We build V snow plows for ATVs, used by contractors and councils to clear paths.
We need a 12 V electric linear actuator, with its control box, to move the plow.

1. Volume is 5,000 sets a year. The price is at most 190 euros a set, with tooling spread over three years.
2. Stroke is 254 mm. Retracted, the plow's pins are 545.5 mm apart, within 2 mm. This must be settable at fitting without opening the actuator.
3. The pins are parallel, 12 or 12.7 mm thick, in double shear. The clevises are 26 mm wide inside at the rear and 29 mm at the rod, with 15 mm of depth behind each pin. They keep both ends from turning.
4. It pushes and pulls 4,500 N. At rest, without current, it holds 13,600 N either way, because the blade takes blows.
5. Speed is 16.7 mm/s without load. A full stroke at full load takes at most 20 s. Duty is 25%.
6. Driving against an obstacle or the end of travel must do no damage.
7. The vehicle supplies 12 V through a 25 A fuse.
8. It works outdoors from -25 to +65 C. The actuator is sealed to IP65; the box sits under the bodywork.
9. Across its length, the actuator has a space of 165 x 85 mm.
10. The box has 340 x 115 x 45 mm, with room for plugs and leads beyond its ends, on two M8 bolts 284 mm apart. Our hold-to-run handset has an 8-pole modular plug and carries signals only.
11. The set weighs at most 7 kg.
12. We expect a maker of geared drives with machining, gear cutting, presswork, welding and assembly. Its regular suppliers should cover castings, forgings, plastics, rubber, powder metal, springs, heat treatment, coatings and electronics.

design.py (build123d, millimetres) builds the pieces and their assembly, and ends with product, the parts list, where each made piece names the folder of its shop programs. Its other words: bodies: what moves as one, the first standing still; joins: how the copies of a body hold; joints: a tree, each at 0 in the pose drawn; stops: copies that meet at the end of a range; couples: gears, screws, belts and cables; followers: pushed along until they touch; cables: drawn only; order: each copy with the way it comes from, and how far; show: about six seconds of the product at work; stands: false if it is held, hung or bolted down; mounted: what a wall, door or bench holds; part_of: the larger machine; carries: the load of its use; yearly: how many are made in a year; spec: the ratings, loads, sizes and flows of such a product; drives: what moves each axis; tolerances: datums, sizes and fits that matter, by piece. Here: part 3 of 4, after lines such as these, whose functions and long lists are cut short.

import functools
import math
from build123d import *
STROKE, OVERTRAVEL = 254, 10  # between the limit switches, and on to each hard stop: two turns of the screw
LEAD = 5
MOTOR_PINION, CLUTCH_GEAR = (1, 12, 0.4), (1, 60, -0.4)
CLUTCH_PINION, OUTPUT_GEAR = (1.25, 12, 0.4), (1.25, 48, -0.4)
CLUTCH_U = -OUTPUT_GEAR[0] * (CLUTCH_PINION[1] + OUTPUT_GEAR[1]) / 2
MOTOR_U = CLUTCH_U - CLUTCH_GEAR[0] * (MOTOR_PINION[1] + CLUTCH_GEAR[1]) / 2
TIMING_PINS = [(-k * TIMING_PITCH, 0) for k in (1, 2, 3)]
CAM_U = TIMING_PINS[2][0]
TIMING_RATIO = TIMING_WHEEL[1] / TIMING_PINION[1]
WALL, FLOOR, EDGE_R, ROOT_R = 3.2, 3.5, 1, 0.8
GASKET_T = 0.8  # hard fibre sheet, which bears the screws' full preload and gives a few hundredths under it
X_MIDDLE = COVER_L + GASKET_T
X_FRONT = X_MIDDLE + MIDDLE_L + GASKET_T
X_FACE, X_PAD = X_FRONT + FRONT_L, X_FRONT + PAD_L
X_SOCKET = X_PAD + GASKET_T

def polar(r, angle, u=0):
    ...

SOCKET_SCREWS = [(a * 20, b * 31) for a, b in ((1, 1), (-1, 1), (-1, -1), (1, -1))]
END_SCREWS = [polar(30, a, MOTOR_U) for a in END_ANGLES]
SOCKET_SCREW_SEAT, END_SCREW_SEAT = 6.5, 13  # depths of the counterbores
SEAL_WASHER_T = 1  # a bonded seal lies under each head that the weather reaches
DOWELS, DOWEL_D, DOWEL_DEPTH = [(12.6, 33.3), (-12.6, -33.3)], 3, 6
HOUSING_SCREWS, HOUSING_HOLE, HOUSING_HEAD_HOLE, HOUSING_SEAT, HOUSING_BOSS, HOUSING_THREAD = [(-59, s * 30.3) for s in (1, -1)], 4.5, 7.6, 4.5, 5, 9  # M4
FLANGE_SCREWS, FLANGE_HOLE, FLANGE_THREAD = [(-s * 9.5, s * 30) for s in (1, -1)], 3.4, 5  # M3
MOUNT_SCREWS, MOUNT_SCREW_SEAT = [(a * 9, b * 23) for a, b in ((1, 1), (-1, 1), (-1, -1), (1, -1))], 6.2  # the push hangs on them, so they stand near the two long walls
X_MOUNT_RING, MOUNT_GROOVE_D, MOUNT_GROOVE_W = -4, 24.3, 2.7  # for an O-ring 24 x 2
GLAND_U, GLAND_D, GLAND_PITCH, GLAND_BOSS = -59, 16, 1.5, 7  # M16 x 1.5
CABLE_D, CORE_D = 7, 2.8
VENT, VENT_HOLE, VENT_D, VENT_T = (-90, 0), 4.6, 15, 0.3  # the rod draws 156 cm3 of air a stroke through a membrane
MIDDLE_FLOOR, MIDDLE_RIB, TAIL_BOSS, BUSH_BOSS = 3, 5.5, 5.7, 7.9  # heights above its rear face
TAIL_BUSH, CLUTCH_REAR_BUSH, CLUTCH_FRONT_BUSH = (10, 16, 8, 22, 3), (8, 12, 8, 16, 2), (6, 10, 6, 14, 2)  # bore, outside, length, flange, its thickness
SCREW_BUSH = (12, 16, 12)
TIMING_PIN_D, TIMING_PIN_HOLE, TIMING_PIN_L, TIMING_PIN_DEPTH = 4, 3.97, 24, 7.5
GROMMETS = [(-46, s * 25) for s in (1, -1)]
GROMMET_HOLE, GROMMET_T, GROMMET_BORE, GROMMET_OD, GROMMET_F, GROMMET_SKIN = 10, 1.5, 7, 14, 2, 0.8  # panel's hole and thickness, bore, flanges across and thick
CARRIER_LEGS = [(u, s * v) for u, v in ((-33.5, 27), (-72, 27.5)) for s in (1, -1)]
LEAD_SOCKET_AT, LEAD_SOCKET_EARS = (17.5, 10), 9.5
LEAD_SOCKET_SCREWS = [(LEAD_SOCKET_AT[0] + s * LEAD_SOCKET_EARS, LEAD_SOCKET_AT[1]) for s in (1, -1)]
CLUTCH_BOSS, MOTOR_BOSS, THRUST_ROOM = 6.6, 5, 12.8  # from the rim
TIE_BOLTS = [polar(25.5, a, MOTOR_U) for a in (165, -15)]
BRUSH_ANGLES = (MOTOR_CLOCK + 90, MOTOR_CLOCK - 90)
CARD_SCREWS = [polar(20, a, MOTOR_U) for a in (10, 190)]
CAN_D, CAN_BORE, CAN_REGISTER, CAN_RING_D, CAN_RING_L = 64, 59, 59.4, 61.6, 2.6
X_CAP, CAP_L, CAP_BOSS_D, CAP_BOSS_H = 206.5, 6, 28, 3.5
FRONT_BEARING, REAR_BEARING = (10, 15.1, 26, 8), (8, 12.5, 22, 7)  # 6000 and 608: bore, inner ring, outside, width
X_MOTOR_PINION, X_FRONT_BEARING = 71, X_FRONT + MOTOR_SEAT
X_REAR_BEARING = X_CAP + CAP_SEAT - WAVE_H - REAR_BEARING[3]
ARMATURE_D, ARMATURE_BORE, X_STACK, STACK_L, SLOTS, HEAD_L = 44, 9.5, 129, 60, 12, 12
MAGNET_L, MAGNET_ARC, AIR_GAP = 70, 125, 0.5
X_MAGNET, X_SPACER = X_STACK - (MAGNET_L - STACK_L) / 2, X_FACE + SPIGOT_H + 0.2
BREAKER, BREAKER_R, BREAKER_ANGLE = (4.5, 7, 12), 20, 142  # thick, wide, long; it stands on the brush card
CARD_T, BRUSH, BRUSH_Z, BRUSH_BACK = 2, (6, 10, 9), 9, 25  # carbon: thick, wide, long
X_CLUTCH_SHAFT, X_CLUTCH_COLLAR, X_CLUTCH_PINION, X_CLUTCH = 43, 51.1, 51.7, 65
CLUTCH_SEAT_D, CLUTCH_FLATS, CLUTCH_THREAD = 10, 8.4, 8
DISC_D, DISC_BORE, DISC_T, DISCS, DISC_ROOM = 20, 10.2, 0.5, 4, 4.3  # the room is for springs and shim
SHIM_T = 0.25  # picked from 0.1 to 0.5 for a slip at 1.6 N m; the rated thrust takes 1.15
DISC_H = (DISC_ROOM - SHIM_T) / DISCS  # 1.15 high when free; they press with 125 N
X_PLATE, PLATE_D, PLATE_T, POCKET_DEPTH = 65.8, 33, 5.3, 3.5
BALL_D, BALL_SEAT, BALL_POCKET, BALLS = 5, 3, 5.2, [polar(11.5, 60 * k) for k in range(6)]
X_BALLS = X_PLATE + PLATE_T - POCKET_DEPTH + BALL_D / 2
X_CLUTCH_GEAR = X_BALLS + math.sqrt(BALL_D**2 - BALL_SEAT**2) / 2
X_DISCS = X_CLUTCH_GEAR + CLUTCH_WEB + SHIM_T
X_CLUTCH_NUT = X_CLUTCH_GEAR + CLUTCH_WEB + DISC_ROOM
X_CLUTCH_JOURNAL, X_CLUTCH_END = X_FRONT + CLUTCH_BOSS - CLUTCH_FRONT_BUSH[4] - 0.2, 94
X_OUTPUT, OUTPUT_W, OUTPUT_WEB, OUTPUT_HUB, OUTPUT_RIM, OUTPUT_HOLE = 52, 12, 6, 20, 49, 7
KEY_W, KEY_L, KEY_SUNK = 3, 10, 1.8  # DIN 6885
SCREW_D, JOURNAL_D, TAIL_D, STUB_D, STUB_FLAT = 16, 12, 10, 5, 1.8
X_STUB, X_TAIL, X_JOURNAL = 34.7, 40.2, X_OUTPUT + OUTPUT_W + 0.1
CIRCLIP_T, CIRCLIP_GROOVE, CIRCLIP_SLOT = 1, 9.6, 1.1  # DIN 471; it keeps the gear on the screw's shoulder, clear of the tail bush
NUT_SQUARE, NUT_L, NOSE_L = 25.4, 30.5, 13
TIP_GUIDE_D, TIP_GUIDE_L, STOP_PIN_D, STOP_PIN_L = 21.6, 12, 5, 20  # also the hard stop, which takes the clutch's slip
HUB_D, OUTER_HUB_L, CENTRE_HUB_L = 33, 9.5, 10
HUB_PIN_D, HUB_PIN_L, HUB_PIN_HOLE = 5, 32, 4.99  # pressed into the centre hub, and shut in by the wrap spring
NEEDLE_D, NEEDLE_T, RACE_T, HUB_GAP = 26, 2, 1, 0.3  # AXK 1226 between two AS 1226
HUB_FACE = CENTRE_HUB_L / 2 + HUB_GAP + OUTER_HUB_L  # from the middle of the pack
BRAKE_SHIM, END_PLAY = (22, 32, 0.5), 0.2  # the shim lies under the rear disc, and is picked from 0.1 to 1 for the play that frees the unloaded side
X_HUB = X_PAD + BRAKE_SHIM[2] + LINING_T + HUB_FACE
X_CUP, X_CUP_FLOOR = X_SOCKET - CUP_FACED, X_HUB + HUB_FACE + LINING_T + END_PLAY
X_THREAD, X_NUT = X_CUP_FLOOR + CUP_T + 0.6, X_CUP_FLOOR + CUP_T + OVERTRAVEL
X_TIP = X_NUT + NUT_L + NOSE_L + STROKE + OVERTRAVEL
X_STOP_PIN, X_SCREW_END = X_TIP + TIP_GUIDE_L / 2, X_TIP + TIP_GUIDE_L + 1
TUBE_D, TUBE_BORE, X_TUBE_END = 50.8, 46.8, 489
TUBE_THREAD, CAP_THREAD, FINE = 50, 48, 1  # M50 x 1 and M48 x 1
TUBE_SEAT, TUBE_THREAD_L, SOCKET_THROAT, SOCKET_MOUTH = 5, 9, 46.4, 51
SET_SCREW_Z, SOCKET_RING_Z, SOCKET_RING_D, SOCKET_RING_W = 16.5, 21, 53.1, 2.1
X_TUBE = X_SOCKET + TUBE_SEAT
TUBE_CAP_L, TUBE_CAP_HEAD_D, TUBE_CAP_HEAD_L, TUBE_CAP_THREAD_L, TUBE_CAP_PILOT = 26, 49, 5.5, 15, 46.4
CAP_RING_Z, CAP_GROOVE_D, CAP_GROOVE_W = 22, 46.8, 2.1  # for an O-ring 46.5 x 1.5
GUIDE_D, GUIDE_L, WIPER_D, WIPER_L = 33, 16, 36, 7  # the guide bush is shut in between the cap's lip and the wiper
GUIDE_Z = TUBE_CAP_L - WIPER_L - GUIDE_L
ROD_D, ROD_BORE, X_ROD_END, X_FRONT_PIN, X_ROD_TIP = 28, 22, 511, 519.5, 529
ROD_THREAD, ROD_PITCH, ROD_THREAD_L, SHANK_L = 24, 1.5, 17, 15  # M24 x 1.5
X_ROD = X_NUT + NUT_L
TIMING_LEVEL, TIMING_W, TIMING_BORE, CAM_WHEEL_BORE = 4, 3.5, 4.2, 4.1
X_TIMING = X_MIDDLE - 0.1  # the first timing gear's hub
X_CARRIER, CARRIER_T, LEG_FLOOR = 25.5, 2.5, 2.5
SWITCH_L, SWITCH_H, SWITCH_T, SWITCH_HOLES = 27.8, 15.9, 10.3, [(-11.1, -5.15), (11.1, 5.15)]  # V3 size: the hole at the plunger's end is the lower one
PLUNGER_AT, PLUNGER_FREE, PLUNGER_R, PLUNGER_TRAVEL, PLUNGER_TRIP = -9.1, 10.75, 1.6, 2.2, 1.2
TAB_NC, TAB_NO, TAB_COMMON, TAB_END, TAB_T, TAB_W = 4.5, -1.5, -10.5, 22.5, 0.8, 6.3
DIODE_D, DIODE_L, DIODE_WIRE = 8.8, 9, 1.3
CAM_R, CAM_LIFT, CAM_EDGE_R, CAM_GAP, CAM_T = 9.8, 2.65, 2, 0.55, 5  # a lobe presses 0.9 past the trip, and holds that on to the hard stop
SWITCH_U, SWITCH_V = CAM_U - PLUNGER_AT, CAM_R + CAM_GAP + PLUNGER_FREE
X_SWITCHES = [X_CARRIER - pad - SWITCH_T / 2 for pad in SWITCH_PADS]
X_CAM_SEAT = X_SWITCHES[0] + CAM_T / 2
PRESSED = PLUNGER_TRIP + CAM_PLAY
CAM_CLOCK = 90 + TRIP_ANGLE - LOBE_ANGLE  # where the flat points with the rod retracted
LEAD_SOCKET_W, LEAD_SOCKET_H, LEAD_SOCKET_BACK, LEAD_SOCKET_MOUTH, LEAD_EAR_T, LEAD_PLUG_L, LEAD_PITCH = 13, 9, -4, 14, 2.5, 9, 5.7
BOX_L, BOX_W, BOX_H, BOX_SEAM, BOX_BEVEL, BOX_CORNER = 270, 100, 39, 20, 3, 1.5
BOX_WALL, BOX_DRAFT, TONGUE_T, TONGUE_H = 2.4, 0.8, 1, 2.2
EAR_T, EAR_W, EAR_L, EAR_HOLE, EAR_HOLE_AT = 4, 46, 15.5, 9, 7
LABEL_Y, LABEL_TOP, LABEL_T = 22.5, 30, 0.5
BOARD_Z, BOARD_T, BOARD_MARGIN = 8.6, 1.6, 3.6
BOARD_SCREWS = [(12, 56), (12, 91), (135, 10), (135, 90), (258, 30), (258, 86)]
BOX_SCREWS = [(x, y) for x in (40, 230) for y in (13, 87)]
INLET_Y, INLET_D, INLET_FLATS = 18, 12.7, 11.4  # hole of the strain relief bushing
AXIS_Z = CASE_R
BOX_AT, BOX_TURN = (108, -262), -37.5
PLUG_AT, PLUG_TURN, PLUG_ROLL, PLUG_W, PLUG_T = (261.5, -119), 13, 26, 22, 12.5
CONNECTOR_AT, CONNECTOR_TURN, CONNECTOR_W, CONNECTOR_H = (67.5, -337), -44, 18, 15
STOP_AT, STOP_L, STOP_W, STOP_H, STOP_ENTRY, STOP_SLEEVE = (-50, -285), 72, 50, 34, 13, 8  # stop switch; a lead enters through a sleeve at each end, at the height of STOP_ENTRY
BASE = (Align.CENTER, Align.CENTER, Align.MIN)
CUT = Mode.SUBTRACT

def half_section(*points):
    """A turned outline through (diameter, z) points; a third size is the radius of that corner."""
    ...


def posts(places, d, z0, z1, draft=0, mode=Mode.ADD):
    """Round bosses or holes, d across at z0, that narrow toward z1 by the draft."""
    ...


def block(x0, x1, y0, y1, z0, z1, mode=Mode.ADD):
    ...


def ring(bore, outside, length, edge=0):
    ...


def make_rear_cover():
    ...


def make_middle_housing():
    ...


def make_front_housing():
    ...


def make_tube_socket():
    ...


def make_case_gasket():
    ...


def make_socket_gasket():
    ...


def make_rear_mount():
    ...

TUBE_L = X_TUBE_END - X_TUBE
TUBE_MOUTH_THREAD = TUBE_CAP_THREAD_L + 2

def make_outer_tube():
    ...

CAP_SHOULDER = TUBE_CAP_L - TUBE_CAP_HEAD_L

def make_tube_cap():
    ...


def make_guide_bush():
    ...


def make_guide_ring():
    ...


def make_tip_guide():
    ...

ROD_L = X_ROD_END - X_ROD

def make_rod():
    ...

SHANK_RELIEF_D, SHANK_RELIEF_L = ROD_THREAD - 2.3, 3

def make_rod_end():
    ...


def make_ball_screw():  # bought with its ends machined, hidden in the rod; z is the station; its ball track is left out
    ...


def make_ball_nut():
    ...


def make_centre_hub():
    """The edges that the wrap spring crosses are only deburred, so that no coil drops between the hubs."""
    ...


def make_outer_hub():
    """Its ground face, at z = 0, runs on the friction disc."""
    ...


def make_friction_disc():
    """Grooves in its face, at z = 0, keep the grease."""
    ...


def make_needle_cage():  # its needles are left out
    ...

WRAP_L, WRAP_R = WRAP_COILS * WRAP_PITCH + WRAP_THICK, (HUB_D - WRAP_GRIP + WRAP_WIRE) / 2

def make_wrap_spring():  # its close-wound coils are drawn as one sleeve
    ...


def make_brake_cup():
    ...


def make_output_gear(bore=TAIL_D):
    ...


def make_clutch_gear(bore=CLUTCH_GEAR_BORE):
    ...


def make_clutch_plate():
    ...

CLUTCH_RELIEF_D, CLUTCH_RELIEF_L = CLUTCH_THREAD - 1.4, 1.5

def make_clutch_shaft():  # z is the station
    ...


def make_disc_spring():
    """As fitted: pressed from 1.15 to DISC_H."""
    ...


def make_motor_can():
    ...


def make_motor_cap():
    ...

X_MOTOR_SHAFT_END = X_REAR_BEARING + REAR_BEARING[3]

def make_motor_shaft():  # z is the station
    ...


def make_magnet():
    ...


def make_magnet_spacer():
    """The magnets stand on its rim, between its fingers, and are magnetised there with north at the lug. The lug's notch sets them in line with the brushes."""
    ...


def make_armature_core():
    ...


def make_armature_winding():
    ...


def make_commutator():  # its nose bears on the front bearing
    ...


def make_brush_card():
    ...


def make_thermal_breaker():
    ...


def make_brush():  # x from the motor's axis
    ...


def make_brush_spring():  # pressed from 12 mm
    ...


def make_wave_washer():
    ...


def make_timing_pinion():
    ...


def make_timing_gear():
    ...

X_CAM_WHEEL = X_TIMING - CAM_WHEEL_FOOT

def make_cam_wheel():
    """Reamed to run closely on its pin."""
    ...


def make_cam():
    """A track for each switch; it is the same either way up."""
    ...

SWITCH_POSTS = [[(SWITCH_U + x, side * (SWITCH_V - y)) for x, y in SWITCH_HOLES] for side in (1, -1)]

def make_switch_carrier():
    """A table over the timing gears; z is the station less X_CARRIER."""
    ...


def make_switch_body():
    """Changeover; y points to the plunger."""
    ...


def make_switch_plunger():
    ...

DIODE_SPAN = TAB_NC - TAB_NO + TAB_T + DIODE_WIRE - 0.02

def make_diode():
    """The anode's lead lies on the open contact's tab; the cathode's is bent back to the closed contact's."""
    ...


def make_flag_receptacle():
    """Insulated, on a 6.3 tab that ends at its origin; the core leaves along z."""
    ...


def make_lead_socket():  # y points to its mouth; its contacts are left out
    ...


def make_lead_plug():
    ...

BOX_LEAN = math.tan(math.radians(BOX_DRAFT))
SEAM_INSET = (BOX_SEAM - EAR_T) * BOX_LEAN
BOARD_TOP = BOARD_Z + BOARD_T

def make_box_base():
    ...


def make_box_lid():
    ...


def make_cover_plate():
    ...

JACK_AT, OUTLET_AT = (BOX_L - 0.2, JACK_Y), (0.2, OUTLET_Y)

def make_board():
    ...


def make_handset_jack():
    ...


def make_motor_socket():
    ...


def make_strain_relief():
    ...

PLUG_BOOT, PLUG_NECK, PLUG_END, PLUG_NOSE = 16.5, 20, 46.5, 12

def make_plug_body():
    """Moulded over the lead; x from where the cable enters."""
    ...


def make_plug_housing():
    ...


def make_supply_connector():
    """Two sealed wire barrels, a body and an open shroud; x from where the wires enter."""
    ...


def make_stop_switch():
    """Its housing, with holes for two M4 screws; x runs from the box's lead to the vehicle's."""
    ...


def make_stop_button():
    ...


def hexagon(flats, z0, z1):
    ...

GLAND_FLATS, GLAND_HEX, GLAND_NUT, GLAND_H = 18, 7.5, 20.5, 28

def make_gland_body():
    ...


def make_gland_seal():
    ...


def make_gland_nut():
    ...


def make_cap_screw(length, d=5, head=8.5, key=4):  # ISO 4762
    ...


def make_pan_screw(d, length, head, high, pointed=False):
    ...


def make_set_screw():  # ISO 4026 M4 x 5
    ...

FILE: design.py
def make_pin(d, length):
    with BuildPart() as pin:
        Cylinder(d / 2, length, align=BASE)
        chamfer(pin.edges().filter_by(GeomType.CIRCLE), 0.1 * d)
    return pin.part


def make_spring_pin(d, length):  # ISO 8752
    with BuildPart() as pin:
        add(ring(0.6 * d, d, length))
        block(-0.06 * d, 0.06 * d, 0, d, 0, length, CUT)
    return pin.part


def make_flanged_bush(bore, outside, length, flange, thick):
    with BuildPart() as bush:
        revolve(half_section((bore + 0.6, thick), (flange, thick), (flange, 0), (outside, 0), (outside, thick - length + 0.4), (outside - 0.8, thick - length), (bore, thick - length), (bore, thick - 0.3)), Axis.Z)
    return bush.part


def make_thin_nut():  # ISO 4035 M8 x 1
    with BuildPart() as nut:
        add(hexagon(13, 0, 4))
        Hole(CLUTCH_THREAD / 2)
    return nut.part


def make_o_ring(bore, cord):
    with BuildPart() as seal:
        Torus((bore + cord) / 2, cord / 2)
    return seal.part


def make_bonded_seal(thread_d, outside):  # steel ring and nitrile lip as one
    return ring(thread_d + 0.1, outside, SEAL_WASHER_T)


def make_ball():
    with BuildPart() as ball:
        Sphere(BALL_D / 2)
    return ball.part


def make_key():
    with BuildPart() as key:
        with BuildSketch(Plane.YZ):
            SlotOverall(KEY_L, KEY_W, rotation=90)
        extrude(amount=KEY_W)
    return key.part


def make_circlip():  # DIN 471, in its groove
    r = CIRCLIP_GROOVE / 2
    with BuildPart() as clip:
        with BuildSketch():
            with Locations((0, 0.35)):
                Circle(r + 1.45)
            with Locations((0, -r / 2)):  # lugs
                Rectangle(8.4, r + 3.3, align=(Align.CENTER, Align.MAX))
            Circle(r + 3.3, mode=Mode.INTERSECT)
            Circle(r, mode=CUT)
            Rectangle(2.4, 2 * r + 3.3, align=(Align.CENTER, Align.MAX), mode=CUT)
            with Locations((-2.7, -6), (2.7, -6)):
                Circle(0.75, mode=CUT)
        extrude(amount=CIRCLIP_T)
    return clip.part


def make_wiper():
    """A scraper outside, and a sealing lip behind it."""
    lips = [(ROD_D + 1, WIPER_L), (ROD_D - 0.8, WIPER_L), (ROD_D - 0.8, WIPER_L - 1), (ROD_D + 2, 3.6), (ROD_D - 0.8, 1.2), (ROD_D - 0.8, 0.3), (ROD_D + 0.6, 0.3), (ROD_D + 2, 2), (ROD_D + 3, 2)]
    with BuildPart() as wiper:
        revolve(half_section((ROD_D + 3, 0), (WIPER_D - 0.6, 0), (WIPER_D + 0.06, 0.6), (WIPER_D + 0.06, 5), (ROD_D + 3.5, 5), *lips), Axis.Z)
    return wiper.part


def make_vent():
    with BuildPart() as vent:
        Cylinder(VENT_D / 2, VENT_T, align=BASE)
    return vent.part


def make_grommet():  # its skin is slit for the receptacle, and closes on the core
    with BuildPart() as grommet:
        with Locations((0, 0, GROMMET_F / 2), (0, 0, -GROMMET_T - GROMMET_F / 2)):
            Cylinder(GROMMET_OD / 2, GROMMET_F)
        fillet(grommet.edges(), 0.4 * GROMMET_F)
        with Locations((0, 0, -GROMMET_T / 2)):
            Cylinder(GROMMET_HOLE / 2, GROMMET_T)  # the groove that the panel sits in
        posts([(0, 0)], GROMMET_BORE, GROMMET_F - GROMMET_SKIN, -GROMMET_T - GROMMET_F, mode=CUT)
        Hole(CORE_D / 2)
    return grommet.part


# ---------------------------------------------------------------- Assembly

ACTUATOR = Location(Plane(origin=(0, 0, AXIS_Z), x_dir=(0, 1, 0), z_dir=(1, 0, 0)))
BOX = Location((*BOX_AT, 0), BOX_TURN)
PLUG_Z = (PLUG_W * math.sin(math.radians(PLUG_ROLL)) + PLUG_T * math.cos(math.radians(PLUG_ROLL))) / 2 - 0.23
PLUG = Location((*PLUG_AT, PLUG_Z), PLUG_TURN) * Rot(PLUG_ROLL, 0, 0)
CONNECTOR = Location((*CONNECTOR_AT, CONNECTOR_H / 2), CONNECTOR_TURN)
STOP = Pos(*STOP_AT, 0)


def at(x, u=0, v=0, turn=0):
    """A piece at station x with its z toward the rod end."""
    return ACTUATOR * Location((u, v, x), turn)


def back(x, u=0, v=0, turn=0):
    """A piece at station x with its z toward the rear mount."""
    return at(x, u, v, turn) * Rot(180, 0, 0)


RETRACT_SWITCH, EXTEND_SWITCH = back(X_SWITCHES[0], SWITCH_U, SWITCH_V), at(X_SWITCHES[1], SWITCH_U, -SWITCH_V)
DIODE = Pos(TAB_END + 1.5 + DIODE_L / 2, (TAB_NC + TAB_NO - DIODE_SPAN) / 2, 0)
FLAG, LEAD_SOCKET = Pos(TAB_END, TAB_COMMON, 0), back(X_MIDDLE, *LEAD_SOCKET_AT)

if __name__ == "__main__":
    case_gasket, outer_hub, friction_disc = make_case_gasket(), make_outer_hub(), make_friction_disc()
    needle_cage, race = make_needle_cage(), ring(JOURNAL_D + 0.05, NEEDLE_D, RACE_T)
    timing_gear, switch_body, plunger, diode, flag = make_timing_gear(), make_switch_body(), make_switch_plunger(), make_diode(), make_flag_receptacle()
    magnet, brush, brush_spring, disc, ball, grommet = make_magnet(), make_brush(), make_brush_spring(), make_disc_spring(), make_ball(), make_grommet()
    long_screw, end_screw, mount_screw, seal_washer = make_cap_screw(110), make_cap_screw(80), make_cap_screw(16), make_bonded_seal(5, 9)
    tie_bolt, housing_screw, flange_screw, small_screw = make_pan_screw(4, 120, 8, 3.1), make_cap_screw(45, 4, 7, 3), make_pan_screw(3, 10, 5.6, 2.4), make_pan_screw(3, 8, 5.6, 2.4)
    switch_screw, short_screw, box_screw = make_pan_screw(2.9, 16, 5.5, 2.4, True), make_pan_screw(2.9, 8, 5.5, 2.4, True), make_pan_screw(3.5, 13, 6.6, 2.9, True)
    long_dowel, short_dowel, timing_pin = make_pin(DOWEL_D, 28), make_pin(DOWEL_D, 10), make_pin(TIMING_PIN_D, TIMING_PIN_L)
    motor_ring, bolt_seal = make_o_ring(59, 1.5), make_bonded_seal(4, 7)
    either_way = (back(X_HUB), at(X_HUB))  # the brake is the same on both sides of its centre hub
    assembly = Compound(children=[
        at(0) * make_rear_cover(),  # Rear cover-1
        at(X_MIDDLE) * make_middle_housing(),  # Middle housing-1
        at(X_FRONT) * make_front_housing(),  # Front housing-1
        at(X_SOCKET) * make_tube_socket(),  # Tube socket-1
        *[at(x - GASKET_T) * case_gasket for x in (X_MIDDLE, X_FRONT)],  # Case gasket
        at(X_PAD) * make_socket_gasket(),  # Socket gasket-1
        *[at(X_FRONT - 5.3, *p) * long_dowel for p in DOWELS],  # Long dowel
        *[at(X_MIDDLE - 5, *p) * short_dowel for p in DOWELS],  # Short dowel
        *[back(SOCKET_SCREW_SEAT - SEAL_WASHER_T, *p) * long_screw for p in SOCKET_SCREWS],  # Long case screw
        *[back(END_SCREW_SEAT - SEAL_WASHER_T, *p) * end_screw for p in END_SCREWS],  # Short case screw
        *[back(seat, *p) * seal_washer for places, seat in ((SOCKET_SCREWS, SOCKET_SCREW_SEAT), (END_SCREWS, END_SCREW_SEAT), (MOUNT_SCREWS, MOUNT_SCREW_SEAT)) for p in places],  # Sealing washer
        *[back(X_MIDDLE + HOUSING_SEAT, *p) * housing_screw for p in HOUSING_SCREWS],  # Housing screw with thread lock
        *[back(X_FRONT + THRUST_ROOM, *p) * flange_screw for p in FLANGE_SCREWS],  # Flange screw with thread lock
        at(FLOOR, *VENT) * make_vent(),  # Vent membrane-1
        at(0) * make_rear_mount(),  # Rear mount-1
        at(X_MOUNT_RING + MOUNT_GROOVE_W / 2) * make_o_ring(24, 2),  # Mount O-ring-1
        *[back(MOUNT_SCREW_SEAT - SEAL_WASHER_T, *p) * mount_screw for p in MOUNT_SCREWS],  # Mount screw with thread lock
        back(0, GLAND_U) * make_gland_body(),  # Gland body-1
        back(0, GLAND_U) * ring(GLAND_D, 20, 1),  # Gland washer-1
        back(-11, GLAND_U) * make_gland_seal(),  # Gland seal-1
        back(0, GLAND_U) * make_gland_nut(),  # Gland nut-1
        at(X_MIDDLE + TAIL_BOSS) * make_flanged_bush(*TAIL_BUSH),  # Tail bush-1
        at(X_MIDDLE + BUSH_BOSS, CLUTCH_U) * make_flanged_bush(*CLUTCH_REAR_BUSH),  # Clutch rear bush-1
        back(X_FRONT + CLUTCH_BOSS, CLUTCH_U) * make_flanged_bush(*CLUTCH_FRONT_BUSH),  # Clutch front bush-1
        at(X_FRONT) * ring(*SCREW_BUSH, 0.4),  # Screw bush-1
        *[back(X_MIDDLE, *p) * grommet for p in GROMMETS],  # Grommet
        at(X_TUBE) * make_outer_tube(),  # Outer tube-1
        at(X_SOCKET + SOCKET_RING_Z + SOCKET_RING_W / 2) * make_o_ring(50.5, 1.5),  # Tube O-ring-1
        at(X_SOCKET + SET_SCREW_Z, -TUBE_D / 2 - 5) * Rot(0, -90, 0) * make_set_screw(),  # Set screw with thread seal-1
        at(X_TUBE_END - TUBE_CAP_L) * make_tube_cap(),  # Tube cap-1
        at(X_TUBE_END - TUBE_CAP_L + CAP_RING_Z + CAP_GROOVE_W / 2) * make_o_ring(46.5, 1.5),  # Cap O-ring-1
        at(X_TUBE_END - TUBE_CAP_L + GUIDE_Z) * make_guide_bush(),  # Guide bush-1
        at(X_TUBE_END - WIPER_L) * make_wiper(),  # Wiper seal-1
        at(X_ROD) * make_rod(),  # Rod-1
        at(X_ROD_END) * make_rod_end(),  # Rod end-1
        at(X_ROD + 0.1) * make_guide_ring(),  # Guide ring-1
        at(X_NUT) * make_ball_nut(),  # Ball nut-1
        at(0) * make_ball_screw(),  # Ball screw-1
        at(X_TIP) * make_tip_guide(),  # Tip guide-1
        at(X_STOP_PIN, 0, STOP_PIN_L / 2) * Rot(90, 0, 0) * make_spring_pin(STOP_PIN_D, STOP_PIN_L),  # Stop pin-1
        at(X_HUB - CENTRE_HUB_L / 2) * make_centre_hub(),  # Centre hub-1
        at(X_HUB, 0, HUB_PIN_L / 2) * Rot(90, 0, 0) * make_pin(HUB_PIN_D, HUB_PIN_L),  # Hub pin-1
        *[side * Pos(0, 0, CENTRE_HUB_L / 2 + z) * race for side in either_way for z in (0, RACE_T + NEEDLE_T)],  # Thrust washer
        *[side * Pos(0, 0, CENTRE_HUB_L / 2 + RACE_T) * needle_cage for side in either_way],  # Needle thrust bearing
        *[side * Pos(0, 0, HUB_FACE) * Rot(180, 0, 0) * outer_hub for side in either_way],  # Outer hub
        *[side * Pos(0, 0, HUB_FACE + play) * friction_disc for side, play in zip(either_way, (0, END_PLAY))],  # Friction disc
        at(X_PAD) * ring(*BRAKE_SHIM),  # Brake shim-1
        at(X_HUB - WRAP_L / 2) * make_wrap_spring(),  # Wrap spring-1
        at(X_CUP) * make_brake_cup(),  # Brake cup-1
        at(X_OUTPUT) * make_output_gear(),  # Output gear-1
        at(X_OUTPUT + OUTPUT_W / 2, TAIL_D / 2 - KEY_SUNK) * make_key(),  # Key-1
        at(X_OUTPUT - CIRCLIP_T) * make_circlip(),  # Circlip-1
        at(0, CLUTCH_U) * make_clutch_shaft(),  # Clutch shaft-1
        at(X_PLATE, CLUTCH_U) * make_clutch_plate(),  # Clutch plate-1
        *[at(X_BALLS, CLUTCH_U + u, v) * ball for u, v in BALLS],  # Clutch ball

        at(X_CLUTCH_GEAR, CLUTCH_U) * make_clutch_gear(),  # Clutch gear-1
        at(X_DISCS - SHIM_T, CLUTCH_U) * ring(CLUTCH_SEAT_D + 0.1, 16, SHIM_T),  # Clutch shim-1
        *[(at(X_DISCS + k * DISC_H, CLUTCH_U) if k % 2 else back(X_DISCS + (k + 1) * DISC_H, CLUTCH_U)) * disc for k in range(DISCS)],  # Disc spring
        at(X_CLUTCH_NUT, CLUTCH_U) * ring(8.4, 16, 1.6),  # Clutch washer-1
        at(X_CLUTCH_NUT + 1.6, CLUTCH_U) * make_thin_nut(),  # Clutch nut with thread lock-1
        at(X_FACE, MOTOR_U) * make_motor_can(),  # Motor can-1
        at(X_CAP, MOTOR_U) * make_motor_cap(),  # Motor cap-1
        *[at(x, MOTOR_U) * motor_ring for x in (X_FACE + CAN_RING_L / 2, X_CAP - CAN_RING_L / 2)],  # Motor O-ring
        *[at(X_CAP + CAP_L, *p) * tie_bolt for p in TIE_BOLTS],  # Tie bolt with thread lock
        *[at(X_CAP + CAP_L - SEAL_WASHER_T, *p) * bolt_seal for p in TIE_BOLTS],  # Tie bolt sealing washer
        at(X_SPACER, MOTOR_U) * make_magnet_spacer(),  # Magnet spacer-1
        *[at(X_MAGNET, MOTOR_U, 0, a - MAGNET_ARC / 2) * magnet for a in BRUSH_ANGLES],  # Motor magnet
        at(0, MOTOR_U) * make_motor_shaft(),  # Motor shaft-1
        at(X_STACK, MOTOR_U) * make_armature_core(),  # Armature core-1
        at(X_STACK, MOTOR_U) * make_armature_winding(),  # Armature winding-1
        at(X_FACE, MOTOR_U) * make_commutator(),  # Commutator-1
        at(X_FRONT_BEARING, MOTOR_U) * ring(*FRONT_BEARING[:2], FRONT_BEARING[3]),  # Front bearing inner ring-1
        at(X_FRONT_BEARING, MOTOR_U) * ring(FRONT_BEARING[1] + 0.5, *FRONT_BEARING[2:]),  # Front bearing outer ring-1
        at(X_REAR_BEARING, MOTOR_U) * ring(*REAR_BEARING[:2], REAR_BEARING[3]),  # Cap bearing inner ring-1
        at(X_REAR_BEARING, MOTOR_U) * ring(REAR_BEARING[1] + 0.5, *REAR_BEARING[2:]),  # Cap bearing outer ring-1
        at(X_MOTOR_SHAFT_END, MOTOR_U) * make_wave_washer(),  # Wave washer-1
        at(X_FACE, MOTOR_U) * make_brush_card(),  # Brush card-1
        at(X_FACE + CARD_T, *polar(BREAKER_R, BREAKER_ANGLE, MOTOR_U), BREAKER_ANGLE) * make_thermal_breaker(),  # Thermal breaker-1
        *[at(X_FACE + BRUSH_Z, MOTOR_U, 0, a) * brush for a in BRUSH_ANGLES],  # Carbon brush
        *[at(X_FACE + BRUSH_Z, MOTOR_U, 0, a) * Location((BRUSH_BACK, 0, 0), (0, -90, 0)) * brush_spring for a in BRUSH_ANGLES],  # Brush spring
        *[at(X_FACE + CARD_T, *p) * small_screw for p in CARD_SCREWS],  # Inner screw with thread lock
        *[at(X_MIDDLE + TIMING_PIN_DEPTH - TIMING_PIN_L, *p) * timing_pin for p in TIMING_PINS],  # Timing pin
        back(X_TAIL) * make_timing_pinion(),  # Timing pinion-1
        *[back(X_TIMING - k * TIMING_LEVEL, *TIMING_PINS[k]) * timing_gear for k in (0, 1)],  # Timing gear
        back(X_MIDDLE, *TIMING_PINS[1]) * ring(4.2, 7, TIMING_LEVEL),  # Timing spacer-1
        back(X_CAM_WHEEL, CAM_U) * make_cam_wheel(),  # Cam wheel-1
        back(X_CAM_SEAT, CAM_U, 0, CAM_CLOCK) * make_cam(),  # Cam-1
        back(X_CAM_SEAT - 2 * CAM_T, CAM_U) * ring(3.2, 12, 1),  # Cam washer-1
        back(X_CAM_SEAT - 2 * CAM_T - 1, CAM_U) * make_pan_screw(2.9, 9.5, 5.5, 2.4, True),  # Cam screw-1
        at(X_CARRIER) * make_switch_carrier(),  # Switch carrier-1
        *[back(X_MIDDLE - LEG_FLOOR, *p) * small_screw for p in CARRIER_LEGS],  # Inner screw with thread lock
        *[back(X_MIDDLE - LEAD_EAR_T, *p) * small_screw for p in LEAD_SOCKET_SCREWS],  # Inner screw with thread lock
        LEAD_SOCKET * make_lead_socket(),  # Lead socket-1
        LEAD_SOCKET * make_lead_plug(),  # Lead plug-1
        *[place * switch_body for place in (RETRACT_SWITCH, EXTEND_SWITCH)],  # Limit switch
        RETRACT_SWITCH * Pos(0, -PRESSED, 0) * plunger,  # Limit switch plunger-1
        EXTEND_SWITCH * plunger,  # Limit switch plunger-2
        *[place * DIODE * diode for place in (RETRACT_SWITCH, EXTEND_SWITCH)],  # Bypass diode
        *[place * flag for place in (RETRACT_SWITCH * FLAG * Rot(180, 0, 0), EXTEND_SWITCH * FLAG)],  # Flag receptacle
        *[back(x - SWITCH_T / 2, *p) * switch_screw for x, places in zip(X_SWITCHES, SWITCH_POSTS) for p in places],  # Switch screw
        PLUG * make_plug_body(),  # Plug body-1
        PLUG * Pos(PLUG_END, 0, 0) * make_plug_housing(),  # Plug housing-1
        BOX * make_box_base(),  # Box base-1
        BOX * make_box_lid(),  # Box lid-1
        BOX * Location(Plane((BOX_L - 0.1 * BOX_LEAN, LABEL_Y, EAR_T + 0.1), (0, 1, 0), (1, 0, BOX_LEAN))) * make_cover_plate(),  # Cover plate-1
        BOX * Pos(0, 0, BOARD_Z) * make_board(),  # Control board-1
        BOX * Pos(*JACK_AT, BOARD_TOP) * make_handset_jack(),  # Handset jack-1
        BOX * Pos(*OUTLET_AT, BOARD_TOP) * make_motor_socket(),  # Motor socket-1
        BOX * Location(Plane((SEAM_INSET - 0.12, INLET_Y, BOX_SEAM), (0, -1, 0), (-1, 0, 0))) * make_strain_relief(),  # Strain relief-1
        *[BOX * Pos(*p, BOARD_TOP) * short_screw for p in BOARD_SCREWS],  # Board screw
        *[BOX * Location((*p, BOX_SEAM - BOX_WALL), (180, 0, 0)) * box_screw for p in BOX_SCREWS],  # Box screw
        CONNECTOR * make_supply_connector(),  # Supply connector-1
        STOP * make_stop_switch(),  # Stop switch-1
        STOP * Pos(0, 0, STOP_H) * make_stop_button(),  # Stop button-1
    ])


# ---------------------------------------------------------------- Product

ALONG, REARWARD, UP, DOWN, ACROSS, TO_MOTOR = [1, 0, 0], [-1, 0, 0], [0, 0, 1], [0, 0, -1], [0, 1, 0], [0, -1, 0]


def point(x, u=0, v=0):
    return [x, u, AXIS_Z + v]


def on(place, *local):
    return [round(c, 2) for c in (place * Pos(*local)).position]


def heading(place, *local):
    return [round(a - b, 4) for a, b in zip((place * Pos(*local)).position, place.position)]


def copies(name, count, first=1):
    return [f"{name}-{k}" for k in range(first, first + count)]


def made(name, material, finish, **more):
    return {name: {"folder": name.lower().replace(" ", "_"), "material": material, "finish": finish, **more}}


def bought(name, sold_as, finish=None, material=None, grams=None, **more):
    given = {"finish": finish, "material": material, "grams": grams}
    return {name: {"bought": sold_as, **{word: value for word, value in given.items() if value}, **more}}


def thread(male, d, pitch, z0, z1):
    return {"male": male, "d": d, "pitch": pitch, "from": [0, 0, z0], "to": [0, 0, z1]}


def put(names, way, travel, **more):
    return {"put": [names] if isinstance(names, str) else names, "from": way, "travel": travel, **more}


def cable(d, finish, points):
    """A cable that lies still, through its points."""
    legs = [Vector(b) - Vector(a) for a, b in zip(points, points[1:])]
    ways = [a / a.dot(a) + b / b.dot(b) for a, b in zip(legs[:1] + legs, legs + legs[-1:])]  # along the arc through each three points
    return {"d": d, "finish": finish, "through": [["frame", list(p), [round(c, 3) for c in way.normalized()]] for p, way in zip(points, ways)]}


PAINT, SATIN, BLACK_STEEL, BLACK_PLASTIC = "#0c0c0e gloss paint", "#19191c satin paint", "blackened steel", "#26262a plastic"
DIE_CAST, CASE_STEEL, SINTERED, ACETAL, NBR = "aluminium A380", "case-hardening steel 16MnCr5", "sintered steel", "acetal (POM)", "rubber NBR"
BRONZE, OILED_BRONZE, CUP_STEEL = "phosphor bronze", "sintered bronze", "structural steel S355"  # the cup is of S355MC strip
FIBRE = "card"  # gasket board of NBR-bonded aramid fibre, for oil, water and 50 MPa
BALL_SCREW = f"rolled ball screw {SCREW_D} x {LEAD} right hand with square nut, ends machined"
MOTOR_KIT = "brushed DC motor kit 12 V 100 W 4000 rpm: ferrite magnets and wound armature"  # 0.27 N m at 25% duty; the rotor is skimmed and balanced on its shaft
BRUSH_SET = "brush card 12 V 25 A with carbon brushes, springs, chokes and suppression capacitors"  # its brushes come pinned back, and are let go once the rotor is in
GLAND = "nylon cable gland M16 x 1.5 IP68"
SWITCH = "microswitch V3, changeover, 25 A, tabs 6.3"
LEAD_SET = "moulded lead 2 x 2.5 mm2 with 8-way plug, 4.2 mm pitch, 4 x 9 A a pole"
STOP_SWITCH = "latching emergency stop switch for vehicles, 12 V DC 25 A, one pole, sealed housing IP65 with two entries for 7 mm cable"

PIECES = {
    **made("Rear cover", DIE_CAST, PAINT), **made("Middle housing", DIE_CAST, PAINT), **made("Front housing", DIE_CAST, PAINT),
    **made("Tube socket", DIE_CAST, PAINT, threads=[thread(False, TUBE_THREAD, FINE, TUBE_SEAT + 2, TUBE_SEAT + TUBE_THREAD_L - 1)]),
    **made("Motor cap", DIE_CAST, SATIN),
    **made("Case gasket", FIBRE, "#b9bcc0 card"), **made("Socket gasket", FIBRE, "#b9bcc0 card"),
    **made("Rear mount", "steel C45", BLACK_STEEL),
    **made("Outer tube", "aluminium 6061-T6", PAINT, threads=[thread(True, TUBE_THREAD, FINE, 1, TUBE_THREAD_L - 1), thread(False, CAP_THREAD, FINE, TUBE_L - TUBE_MOUTH_THREAD, TUBE_L - TUBE_CAP_HEAD_L)]),
    **made("Tube cap", "aluminium 6061-T6", "black anodised aluminium", threads=[thread(True, CAP_THREAD, FINE, TUBE_CAP_L - TUBE_CAP_THREAD_L, CAP_SHOULDER - 2)]),
    **made("Guide bush", ACETAL, "white plastic"), **made("Guide ring", ACETAL, "white plastic"), **made("Tip guide", BRONZE, "bronze"),
    **made("Rod", "stainless steel 304", "polished stainless steel", threads=[thread(False, ROD_THREAD, ROD_PITCH, 0, ROD_THREAD_L), thread(False, ROD_THREAD, ROD_PITCH, ROD_L - ROD_THREAD_L, ROD_L)]),
    **made("Rod end", "steel C45", BLACK_STEEL, threads=[thread(True, ROD_THREAD, ROD_PITCH, -SHANK_L, -SHANK_RELIEF_L)]),
    **made("Centre hub", CASE_STEEL, "steel"), **made("Outer hub", CASE_STEEL, "steel"),
    **made("Friction disc", OILED_BRONZE, "bronze"), **made("Wrap spring", "spring steel", "steel"), **made("Brake cup", CUP_STEEL, "zinc steel"),
    **made("Output gear", SINTERED, "steel"), **made("Clutch gear", SINTERED, "steel"), **made("Clutch plate", SINTERED, "steel"),
    **made("Clutch shaft", CASE_STEEL, "steel", threads=[thread(True, CLUTCH_THREAD, FINE, X_CLUTCH_NUT + CLUTCH_RELIEF_L, X_CLUTCH_JOURNAL)]),
    **made("Motor shaft", CASE_STEEL, "steel"), **made("Motor can", "mild steel S235", SATIN), **made("Magnet spacer", "PA6-GF30", "black plastic"),
    **made("Timing pinion", "PA6-GF30", "black plastic"), **made("Timing gear", ACETAL, "white plastic"), **made("Cam wheel", ACETAL, "white plastic"), **made("Cam", ACETAL, "white plastic"),
    **made("Switch carrier", "PA6-GF30", "black plastic"),
    **made("Box base", "ABS V0", BLACK_PLASTIC), **made("Box lid", "ABS V0", BLACK_PLASTIC), **made("Cover plate", "PC", "#34363d plastic"),
    **made("Control board", "FR4", "green"),
    **bought("Ball screw", BALL_SCREW, "steel", "hardened shaft steel", 560),
    **bought("Ball nut", BALL_SCREW, "steel", "bearing steel 100Cr6", 135, threads=[thread(True, ROD_THREAD, ROD_PITCH, NUT_L, NUT_L + NOSE_L)]),
    **bought("Needle thrust bearing", "needle thrust bearing AXK 1226", "steel", "bearing steel 100Cr6", 3),
    **bought("Thrust washer", "hardened thrust washer AS 1226", "steel", "bearing steel 100Cr6", 3),
    **bought("Brake shim", "shim DIN 988 {} x {} x {}".format(*BRAKE_SHIM), "steel", "spring steel"),
    **bought("Tail bush", "flanged sintered bronze bush 10 x 16 x 8", "bronze", "sintered bronze"),
    **bought("Clutch rear bush", "flanged sintered bronze bush 8 x 12 x 8", "bronze", "sintered bronze"),
    **bought("Clutch front bush", "flanged sintered bronze bush 6 x 10 x 6", "bronze", "sintered bronze"),
    **bought("Screw bush", "sintered bronze bush 12 x 16 x 12", "bronze", "sintered bronze"),
    **bought("Disc spring", "disc spring DIN 2093 C 20", BLACK_STEEL, "spring steel", flexible=True),
    **bought("Clutch shim", f"shim DIN 988 10 x 16 x {SHIM_T}", "steel", "spring steel"),
    **bought("Clutch ball", f"BALL {BALL_D}"), **bought("Clutch washer", "ISO7089 M8"), **bought("Clutch nut with thread lock", "ISO4035 M8x1"),
    **bought("Key", "parallel key DIN 6885 A 3 x 3 x 10", "steel", "steel C45"), **bought("Circlip", "shaft circlip DIN 471 10 x 1, groove 9.6 x 1.1", BLACK_STEEL, "spring steel", 0.4),
    **bought("Motor magnet", MOTOR_KIT, "#3a3a3c ceramic", "ferrite", 135),
    **bought("Armature core", MOTOR_KIT, "steel", "electrical steel M400-50A", 435),
    **bought("Armature winding", MOTOR_KIT, "copper", "copper", 178),
    **bought("Commutator", MOTOR_KIT, "copper", "copper", 35),
    **bought("Brush card", BRUSH_SET, "#6b4423 plastic", "bakelite", 16), **bought("Carbon brush", BRUSH_SET, "#4b3a33 graphite", "graphite", 2), **bought("Brush spring", BRUSH_SET, "steel", "spring steel", 0.2, flexible=True),
    **bought("Thermal breaker", "self-resetting thermal cut-out for 12 V motors, 15 A, 130 C", "steel", "brass C260", 2),
    **bought("Front bearing inner ring", "BEARING 6000"), **bought("Front bearing outer ring", "BEARING 6000"),
    **bought("Cap bearing inner ring", "BEARING 608"), **bought("Cap bearing outer ring", "BEARING 608"),
    **bought("Wave washer", "wave spring washer for bearing 608", "steel", "spring steel", flexible=True),
    **bought("Long dowel", "ISO2338 3x28"), **bought("Short dowel", "ISO2338 3x10"), **bought("Timing pin", "ISO2338 4x24"),
    **bought("Hub pin", f"hardened dowel pin {HUB_PIN_D} m6 x {HUB_PIN_L}, steel, ISO 8734", "steel", "bearing steel 100Cr6"),
    **bought("Stop pin", "spring pin ISO 8752 5 x 20", BLACK_STEEL, "spring steel"),
    **bought("Long case screw", "ISO4762 M5x110", BLACK_STEEL), **bought("Short case screw", "ISO4762 M5x80", BLACK_STEEL),
    **bought("Mount screw with thread lock", "ISO4762 M5x16", "black zinc flake", "steel"), **bought("Housing screw with thread lock", "ISO4762 M4x45"), **bought("Flange screw with thread lock", "ISO7045 M3x10"),
    **bought("Tie bolt with thread lock", "through bolt M4 x 120, pan head", "zinc steel", "bolt steel 23MnB4", threads=[thread(True, 4, 0.7, -100, -120)]),
    **bought("Set screw with thread seal", "ISO4026 M4x5", "stainless steel"), **bought("Inner screw with thread lock", "ISO7045 M3x8"),
    **bought("Cam screw", "TAPPING 2.9x9.5"), **bought("Switch screw", "TAPPING 2.9x16"), **bought("Board screw", "TAPPING 2.9x8"), **bought("Box screw", "TAPPING 3.5x13"),
    **bought("Cam washer", "steel washer 3.2 x 12 x 1", "zinc steel", "steel DC01"), **bought("Timing spacer", "nylon spacer 4.2 x 7 x 4", "white plastic", "PA6"),
    **bought("Sealing washer", "bonded seal M5, 5.7 x 9 x 1, nitrile", "zinc steel", "zinc steel"), **bought("Tie bolt sealing washer", "bonded seal M4, 4.5 x 7 x 1, nitrile", "zinc steel", "zinc steel"),
    **bought("Mount O-ring", "ORING 24x2"), **bought("Tube O-ring", "ORING 50.5x1.5"), **bought("Cap O-ring", "ORING 46.5x1.5"), **bought("Motor O-ring", "ORING 59x1.5"),
    **bought("Wiper seal", "double-lip rod wiper seal 28 x 36 x 5/7", "black rubber", "TPU"),  # in a steel case, which is pressed in
    **bought("Grommet", "rubber grommet, blind, for a 10 mm hole, 10 x 7, 1.5 mm panel", "black rubber", NBR), **bought("Vent membrane", f"self-adhesive vent patch {VENT_D} mm, ePTFE membrane on a polyester carrier, IP67", "white plastic", "PET"),
    **bought("Gland body", GLAND, "black plastic", "PA6", threads=[thread(True, GLAND_D, GLAND_PITCH, -GLAND_BOSS, 0), thread(True, GLAND_D, GLAND_PITCH, GLAND_HEX + 1, 18)]),
    **bought("Gland nut", GLAND, "black plastic", "PA6", threads=[thread(False, GLAND_D, GLAND_PITCH, GLAND_HEX + 1, 18)]),
    **bought("Gland seal", GLAND, "black rubber", NBR), **bought("Gland washer", GLAND, "black rubber", NBR),
    **bought("Limit switch", SWITCH, "black plastic", "PBT-GF30", 7), **bought("Limit switch plunger", SWITCH, "red plastic", "PBT-GF30", 0.1),
    **bought("Bypass diode", "Schottky diode 30SQ045, 30 A 45 V", "black plastic", "bakelite", 2),
    **bought("Flag receptacle", "insulated flag receptacle 6.3 for 2.5 mm2", "#2a55b0 plastic", "PA6", 1),
    **bought("Lead socket", "keyed connector socket with screw ears, 2 poles, 25 A", "white plastic", "PA6", 3), **bought("Lead plug", "keyed connector plug with latch, 2 poles, 25 A", "white plastic", "PA6", 2),
    **bought("Plug body", LEAD_SET, "black rubber", "PVC", 12), **bought("Plug housing", LEAD_SET, "white plastic", "PA6", 3),
    **bought("Handset jack", "modular jack 8P8C for boards", "black plastic", "PBT-GF30", 3),
    **bought("Motor socket", "8-way board socket, 4.2 mm pitch, right angle, 9 A a contact", "white plastic", "PA6", 4),
    **bought("Strain relief", "strain relief bushing for 7 mm cable", "black plastic", "PA6"),
    **bought("Supply connector", "sealed automotive connector, 2 poles, 25 A", "#8d9094 plastic", "PA6", 9),
    **bought("Stop switch", STOP_SWITCH, "#e0b01c plastic", "PA6", 125), **bought("Stop button", STOP_SWITCH, "red plastic", "PA6", 25),
}

ARMATURE = ["Armature core-1", "Armature winding-1", "Commutator-1"]
BRUSH_GEAR = ["Brush card-1", *copies("Carbon brush", 2), *copies("Brush spring", 2)]
GLAND_PARTS = ["Gland body-1", "Gland washer-1", "Gland seal-1", "Gland nut-1"]

BODIES = {
    "frame": [],
    "rod": ["Rod-1", "Rod end-1", "Guide ring-1", "Ball nut-1"],
    # An outer hub turns with the screw, but stands still while the rod drives against a load on its side
    "screw": ["Ball screw-1", "Tip guide-1", "Stop pin-1", "Centre hub-1", "Hub pin-1", *copies("Thrust washer", 4), *copies("Needle thrust bearing", 2), *copies("Outer hub", 2),
              "Wrap spring-1", "Output gear-1", "Key-1", "Circlip-1", "Timing pinion-1"],
    # The gear turns on its shaft once the clutch slips
    "clutch": ["Clutch shaft-1", "Clutch plate-1", *copies("Clutch ball", len(BALLS)), "Clutch gear-1", "Clutch shim-1", *copies("Disc spring", DISCS), "Clutch washer-1", "Clutch nut with thread lock-1"],
    "rotor": ["Motor shaft-1", *ARMATURE, "Front bearing inner ring-1", "Cap bearing inner ring-1"],
    "first timing gear": ["Timing gear-1"],
    "second timing gear": ["Timing gear-2"],
    "cams": ["Cam wheel-1", "Cam-1", "Cam washer-1", "Cam screw-1"],
    "retract plunger": ["Limit switch plunger-1"],
    "extend plunger": ["Limit switch plunger-2"],
}

JOINS = [
    *[[name, "Front housing-1", "press"] for name in (*copies("Long dowel", 2), "Screw bush-1", "Clutch front bush-1")],  # bushes (r7) and dowels (m6) are sold over the size drawn
    *[[name, "Middle housing-1", "press"] for name in (*copies("Short dowel", 2), *copies("Timing pin", 3), "Tail bush-1", "Clutch rear bush-1")],
    *[[name, "Middle housing-1", "snap"] for name in copies("Grommet", 2)],
    *[[name, "Tube cap-1", "press"] for name in ("Guide bush-1", "Wiper seal-1")],
    ["Stop pin-1", "Ball screw-1", "press"], ["Hub pin-1", "Centre hub-1", "press"], ["Timing pinion-1", "Ball screw-1", "press"], ["Key-1", "Ball screw-1", "press"], ["Circlip-1", "Ball screw-1", "snap"],
    *[[name, "Motor shaft-1", "press"] for name in ("Armature core-1", "Front bearing inner ring-1", "Cap bearing inner ring-1")],
    *[["Wrap spring-1", name, "press"] for name in ("Centre hub-1", *copies("Outer hub", 2))],  # it grips one way and slips the other
    *[[name, "Rod-1", "glue"] for name in ("Ball nut-1", "Rod end-1")],  # screwed home at 30 N m with a thread locker, which also seals them and lets go when heated
    *[[name, "Motor can-1", "glue"] for name in (*copies("Motor magnet", 2), "Magnet spacer-1")],
    ["Thermal breaker-1", "Brush card-1", "solder"], ["Vent membrane-1", "Rear cover-1", "glue"], ["Lead plug-1", "Lead socket-1", "snap"],
    *[[f"Flag receptacle-{k}", f"Limit switch-{k}", "press"] for k in (1, 2)],
    *[[f"Bypass diode-{k}", f"Limit switch-{k}", "solder"] for k in (1, 2)],
    ["Handset jack-1", "Control board-1", "solder"], ["Motor socket-1", "Control board-1", "solder"], ["Cover plate-1", "Box lid-1", "glue"],
]


def shaft(name, x, u):
    return {"name": name, "type": "hinge", "on": "frame", "moves": name, "at": point(x, u), "axis": ALONG}


JOINTS = [
    # As on all round-tube actuators, the plow's two pins keep the rod from turning, and take the nut's 4 to 6 N m; so the eye can be turned to suit
    {"name": "rod", "type": "slide", "on": "frame", "moves": "rod", "at": point(X_TUBE_END), "axis": ALONG, "range": [-OVERTRAVEL, STROKE + OVERTRAVEL]},
    shaft("screw", X_HUB, 0), shaft("clutch", X_CLUTCH, CLUTCH_U), shaft("rotor", X_STACK, MOTOR_U),
    *[shaft(name, X_TIMING, u) for name, (u, _) in zip(("first timing gear", "second timing gear", "cams"), TIMING_PINS)],
    {"name": "retract plunger", "type": "slide", "on": "frame", "moves": "retract plunger", "at": point(X_SWITCHES[0], CAM_U, SWITCH_V), "axis": DOWN, "range": [PRESSED - PLUNGER_TRAVEL, PRESSED]},
    {"name": "extend plunger", "type": "slide", "on": "frame", "moves": "extend plunger", "at": point(X_SWITCHES[1], CAM_U, -SWITCH_V), "axis": UP, "range": [-PLUNGER_TRAVEL, 0]},
]

COUPLES = [
    {"follows": "screw", "drive": "rod", "ratio": -360 / LEAD, "between": ["Ball screw-1", "Ball nut-1"], "unit": True},
    {"follows": "clutch", "drive": "screw", "ratio": -OUTPUT_GEAR[1] / CLUTCH_PINION[1], "between": ["Clutch shaft-1", "Output gear-1"]},
    {"follows": "rotor", "drive": "clutch", "ratio": -CLUTCH_GEAR[1] / MOTOR_PINION[1], "between": ["Motor shaft-1", "Clutch gear-1"]},
    {"follows": "first timing gear", "drive": "screw", "ratio": -1 / TIMING_RATIO, "between": ["Timing gear-1", "Timing pinion-1"]},
    {"follows": "second timing gear", "drive": "first timing gear", "ratio": -1 / TIMING_RATIO, "between": ["Timing gear-2", "Timing gear-1"]},
    {"follows": "cams", "drive": "second timing gear", "ratio": -1 / TIMING_RATIO, "between": ["Cam wheel-1", "Timing gear-2"]},
]


ORDER = [
    {"group": "spindle", "steps": [
        {"put": ["Ball screw-1"]},
        *[put(name, REARWARD, 110) for name in ("Friction disc-2", "Outer hub-2", "Thrust washer-4", "Needle thrust bearing-2", "Thrust washer-3", "Centre hub-1")],
        put("Hub pin-1", UP, 40),
        *[put(name, REARWARD, 100) for name in ("Thrust washer-1", "Needle thrust bearing-1", "Thrust washer-2", "Outer hub-1", "Wrap spring-1")],  # the pack is greased
        *[put(name, ALONG, 365) for name in ("Brake cup-1", "Ball nut-1")],
        put("Tip guide-1", ALONG, 20), put("Stop pin-1", UP, 25),
        put("Guide ring-1", ALONG, 295), put("Rod-1", ALONG, 295)]},
    {"group": "tube", "steps": [{"put": ["Tube socket-1"]}, put("Tube O-ring-1", ALONG, 10), put("Outer tube-1", ALONG, 30), put("Set screw with thread seal-1", TO_MOTOR, 10)]},
    {"group": "tube cap", "steps": [{"put": ["Tube cap-1"]}, put("Guide bush-1", ALONG, 28), put("Wiper seal-1", ALONG, 10), put("Cap O-ring-1", ALONG, 6)]},
    {"group": "rotor", "steps": [{"put": ["Motor shaft-1"]}, put(["Front bearing outer ring-1", "Front bearing inner ring-1"], ALONG, 125), put(ARMATURE, ALONG, 120), put(["Cap bearing inner ring-1", "Cap bearing outer ring-1"], ALONG, 12)]},
    {"group": "can", "steps": [{"put": ["Motor can-1"]}, put("Magnet spacer-1", REARWARD, 36), put(copies("Motor magnet", 2), ALONG, 90)]},
    {"group": "motor cap", "steps": [{"put": ["Motor cap-1"]}, put("Motor O-ring-2", REARWARD, 8)]},  # both motor O-rings go greased on their spigots, and the can's lead-ins ride over them
    {"group": "clutch", "steps": [{"put": ["Clutch shaft-1"]}, put("Clutch plate-1", ALONG, 35), put(copies("Clutch ball", len(BALLS)), ALONG, 10),
                                  *[put(name, ALONG, 25) for name in ("Clutch gear-1", "Clutch shim-1", *copies("Disc spring", DISCS), "Clutch washer-1", "Clutch nut with thread lock-1")]]},
    {"group": "middle", "steps": [{"put": ["Middle housing-1"]}, put(["Tail bush-1", "Clutch rear bush-1"], ALONG, 45), put([*copies("Short dowel", 2), *copies("Timing pin", 3)], REARWARD, 12), put(copies("Grommet", 2), REARWARD, 8)]},
    {"group": "cover", "steps": [{"put": ["Rear mount-1"]}, put("Mount O-ring-1", REARWARD, 40), put("Rear cover-1", REARWARD, 85), put(copies("Sealing washer", 4, 7), REARWARD, 10),
                                 put(copies("Mount screw with thread lock", 4), REARWARD, 25), put(GLAND_PARTS, REARWARD, 12), put("Vent membrane-1", ALONG, 40)]},
    {"group": "brush card", "steps": [{"put": BRUSH_GEAR}, put("Thermal breaker-1", ALONG, 15)]},
    # Diodes, link and the lead socket's two cores are soldered to the switches on the bench
    *[{"group": f"switch {k}", "steps": [{"put": [f"Limit switch-{k}", f"Limit switch plunger-{k}"]}, put(f"Bypass diode-{k}", ACROSS, 12)]} for k in (1, 2)],
    {"group": "board", "steps": [{"put": ["Control board-1"]}, put(["Handset jack-1", "Motor socket-1"], UP, 10)]},
    {"put": ["Front housing-1"]},
    put([*copies("Long dowel", 2), "Screw bush-1", "Clutch front bush-1"], REARWARD, 30),
    put("@brush card", ALONG, 12), put(copies("Inner screw with thread lock", 2), ALONG, 25),
    put("@rotor", ALONG, 50, aside={f"Carbon brush-{k}": [0, *polar(2.4, angle)] for k, angle in enumerate(BRUSH_ANGLES, 1)}),  # the brushes are held back
    put("Motor O-ring-1", ALONG, 120), put("@can", ALONG, 120), put("Wave washer-1", ALONG, 15), put("@motor cap", ALONG, 15),
    put(copies("Tie bolt sealing washer", 2), ALONG, 5), put(copies("Tie bolt with thread lock", 2), ALONG, 125),
    put(["Socket gasket-1", "Brake shim-1"], ALONG, 10), put("Friction disc-1", ALONG, 10),  # the shim is picked by the pack's depth in its cup
    put("@spindle", ALONG, 75), put("@tube", ALONG, 420), put(copies("Flange screw with thread lock", 2), REARWARD, 25), put("@tube cap", ALONG, 55), put("Rod end-1", ALONG, 20),
    put("Key-1", ACROSS, 10), put("@clutch", REARWARD, 65), put("Output gear-1", REARWARD, 35), put("Circlip-1", REARWARD, 20),
    put("Case gasket-2", REARWARD, 50), put("@middle", REARWARD, 55), put(copies("Housing screw with thread lock", 2), REARWARD, 55),
    put(["Case gasket-1", "Timing pinion-1", "Timing spacer-1"], REARWARD, 22), put("Timing gear-1", REARWARD, 22), put("Timing gear-2", REARWARD, 20), put("Cam wheel-1", REARWARD, 22),
    put("Switch carrier-1", REARWARD, 35), put("Lead socket-1", REARWARD, 20), put(copies("Inner screw with thread lock", 6, 3), REARWARD, 30),
    *[put(name, REARWARD, 15) for name in ("Cam-1", "Cam washer-1", "Cam screw-1")],
    put("@switch 1", UP, 25), put("@switch 2", DOWN, 25), put(copies("Switch screw", 4), REARWARD, 20), put(copies("Flag receptacle", 2), ACROSS, 10),
    {"put": ["Lead plug-1"], "path": [[0, 0, -11], [-20, 0, 0]]}, put("@cover", REARWARD, 45),  # the lead's slack lets the cover stand off while it is plugged in
    put(copies("Sealing washer", 6), REARWARD, 18), put([*copies("Long case screw", 4), *copies("Short case screw", 2)], REARWARD, 120),
    put(["Plug body-1", "Plug housing-1"], UP, 20),
    put("Box base-1", UP, 30), put("@board", UP, 30), put(copies("Board screw", len(BOARD_SCREWS)), UP, 25), put("Strain relief-1", UP, 15),
    put("Box lid-1", UP, 25), put(copies("Box screw", len(BOX_SCREWS)), DOWN, 35), put("Cover plate-1", heading(BOX, 1, 0, 0), 10), put("Supply connector-1", UP, 20),
    put(["Stop switch-1", "Stop button-1"], UP, 20),
]

FLOOR_Z = CABLE_D / 2
LEAD_OUTSIDE = [(-47, -53, 37), (-64, -42, 32), (-76, -37, 24), (-79, -43, 15), (-69, -56, 8), (-49, -77, 4), (-23, -100, FLOOR_Z), (13, -111.5, FLOOR_Z), (64, -119, FLOOR_Z), (110, -117, FLOOR_Z),
                (166, -105.5, FLOOR_Z), (193, -106, FLOOR_Z), (222, -111.5, 4), (245, -119, 8)]
SUPPLY_OUTSIDE = [(103, -238, 17), (91, -233, 13), (76, -234, 9), (59, -244, 8), (40, -259, 5), (25, -267, 4), (15.6, -281, 4), (18, -309, FLOOR_Z), (34, -329, FLOOR_Z), (54, -336, FLOOR_Z), (73, -327, FLOOR_Z),
                  (92, -301, 4), (100, -280, 10), (97, -263, 18), (85, -243, 21), (70, -229, 16), (54, -225, 5), (34, -218, 4), (12, -203, FLOOR_Z), (-10, -184, FLOOR_Z), (-38, -168, FLOOR_Z), (-70, -163, FLOOR_Z),
                  (-102, -174, FLOOR_Z), (-124, -200, FLOOR_Z), (-131, -232, 5), (-128, -261, 9), (-121, -278, 12), *[on(STOP, x, 0, STOP_ENTRY) for x in (-54, -48, -35)]]
STOP_OUTSIDE = [*[on(STOP, x, 0, STOP_ENTRY) for x in (35, 48, 54)], (18, -290, 13), (32, -303, 13), on(CONNECTOR, -28, -1.5, 4.5)]  # from the stop switch to the vehicle's connector
TAB_U = SWITCH_U + TAB_END - 5.5
SWITCH_LINK = [point(X_SWITCHES[0] + 3, TAB_U, SWITCH_V - TAB_NO), point(X_CARRIER - 2.5, TAB_U + 3, 17), point(X_CARRIER - 3, TAB_U + 7, 7), point(X_CARRIER - 4, TAB_U + 7, -7), point(X_SWITCHES[1] + 5.5, TAB_U + 3, -17),
               point(X_SWITCHES[1] + 3, TAB_U, TAB_NO - SWITCH_V)]  # joins the two open contacts
BREAKER_TOP, BRUSH_TOP, BRUSH_LEAD_R = X_FACE + CARD_T + BREAKER[2] + 1.5, X_FACE + 2 * BRUSH_Z - 2, BRUSH_BACK - 5
IN_MOTOR = [[point(BREAKER_TOP - 4, *polar(BREAKER_R + 1, BREAKER_ANGLE - 19, MOTOR_U)), point(BREAKER_TOP, *polar(BREAKER_R, BREAKER_ANGLE - 5, MOTOR_U))],
            [point(BRUSH_TOP - drop, *polar(BRUSH_LEAD_R, BRUSH_ANGLES[1] - a, MOTOR_U)) for drop, a in ((5, 52), (1, 24), (0, 0))]]  # the red core ends on the thermal breaker, the black one on its brush
BREAKER_LINK = [point(BREAKER_TOP, *polar(BREAKER_R, BREAKER_ANGLE + 5, MOTOR_U)), *[point(BRUSH_TOP, *polar(r, a, MOTOR_U)) for r, a in ((16, 140), (16.5, 115), (19, 92), (BRUSH_LEAD_R, BRUSH_ANGLES[0]))]]
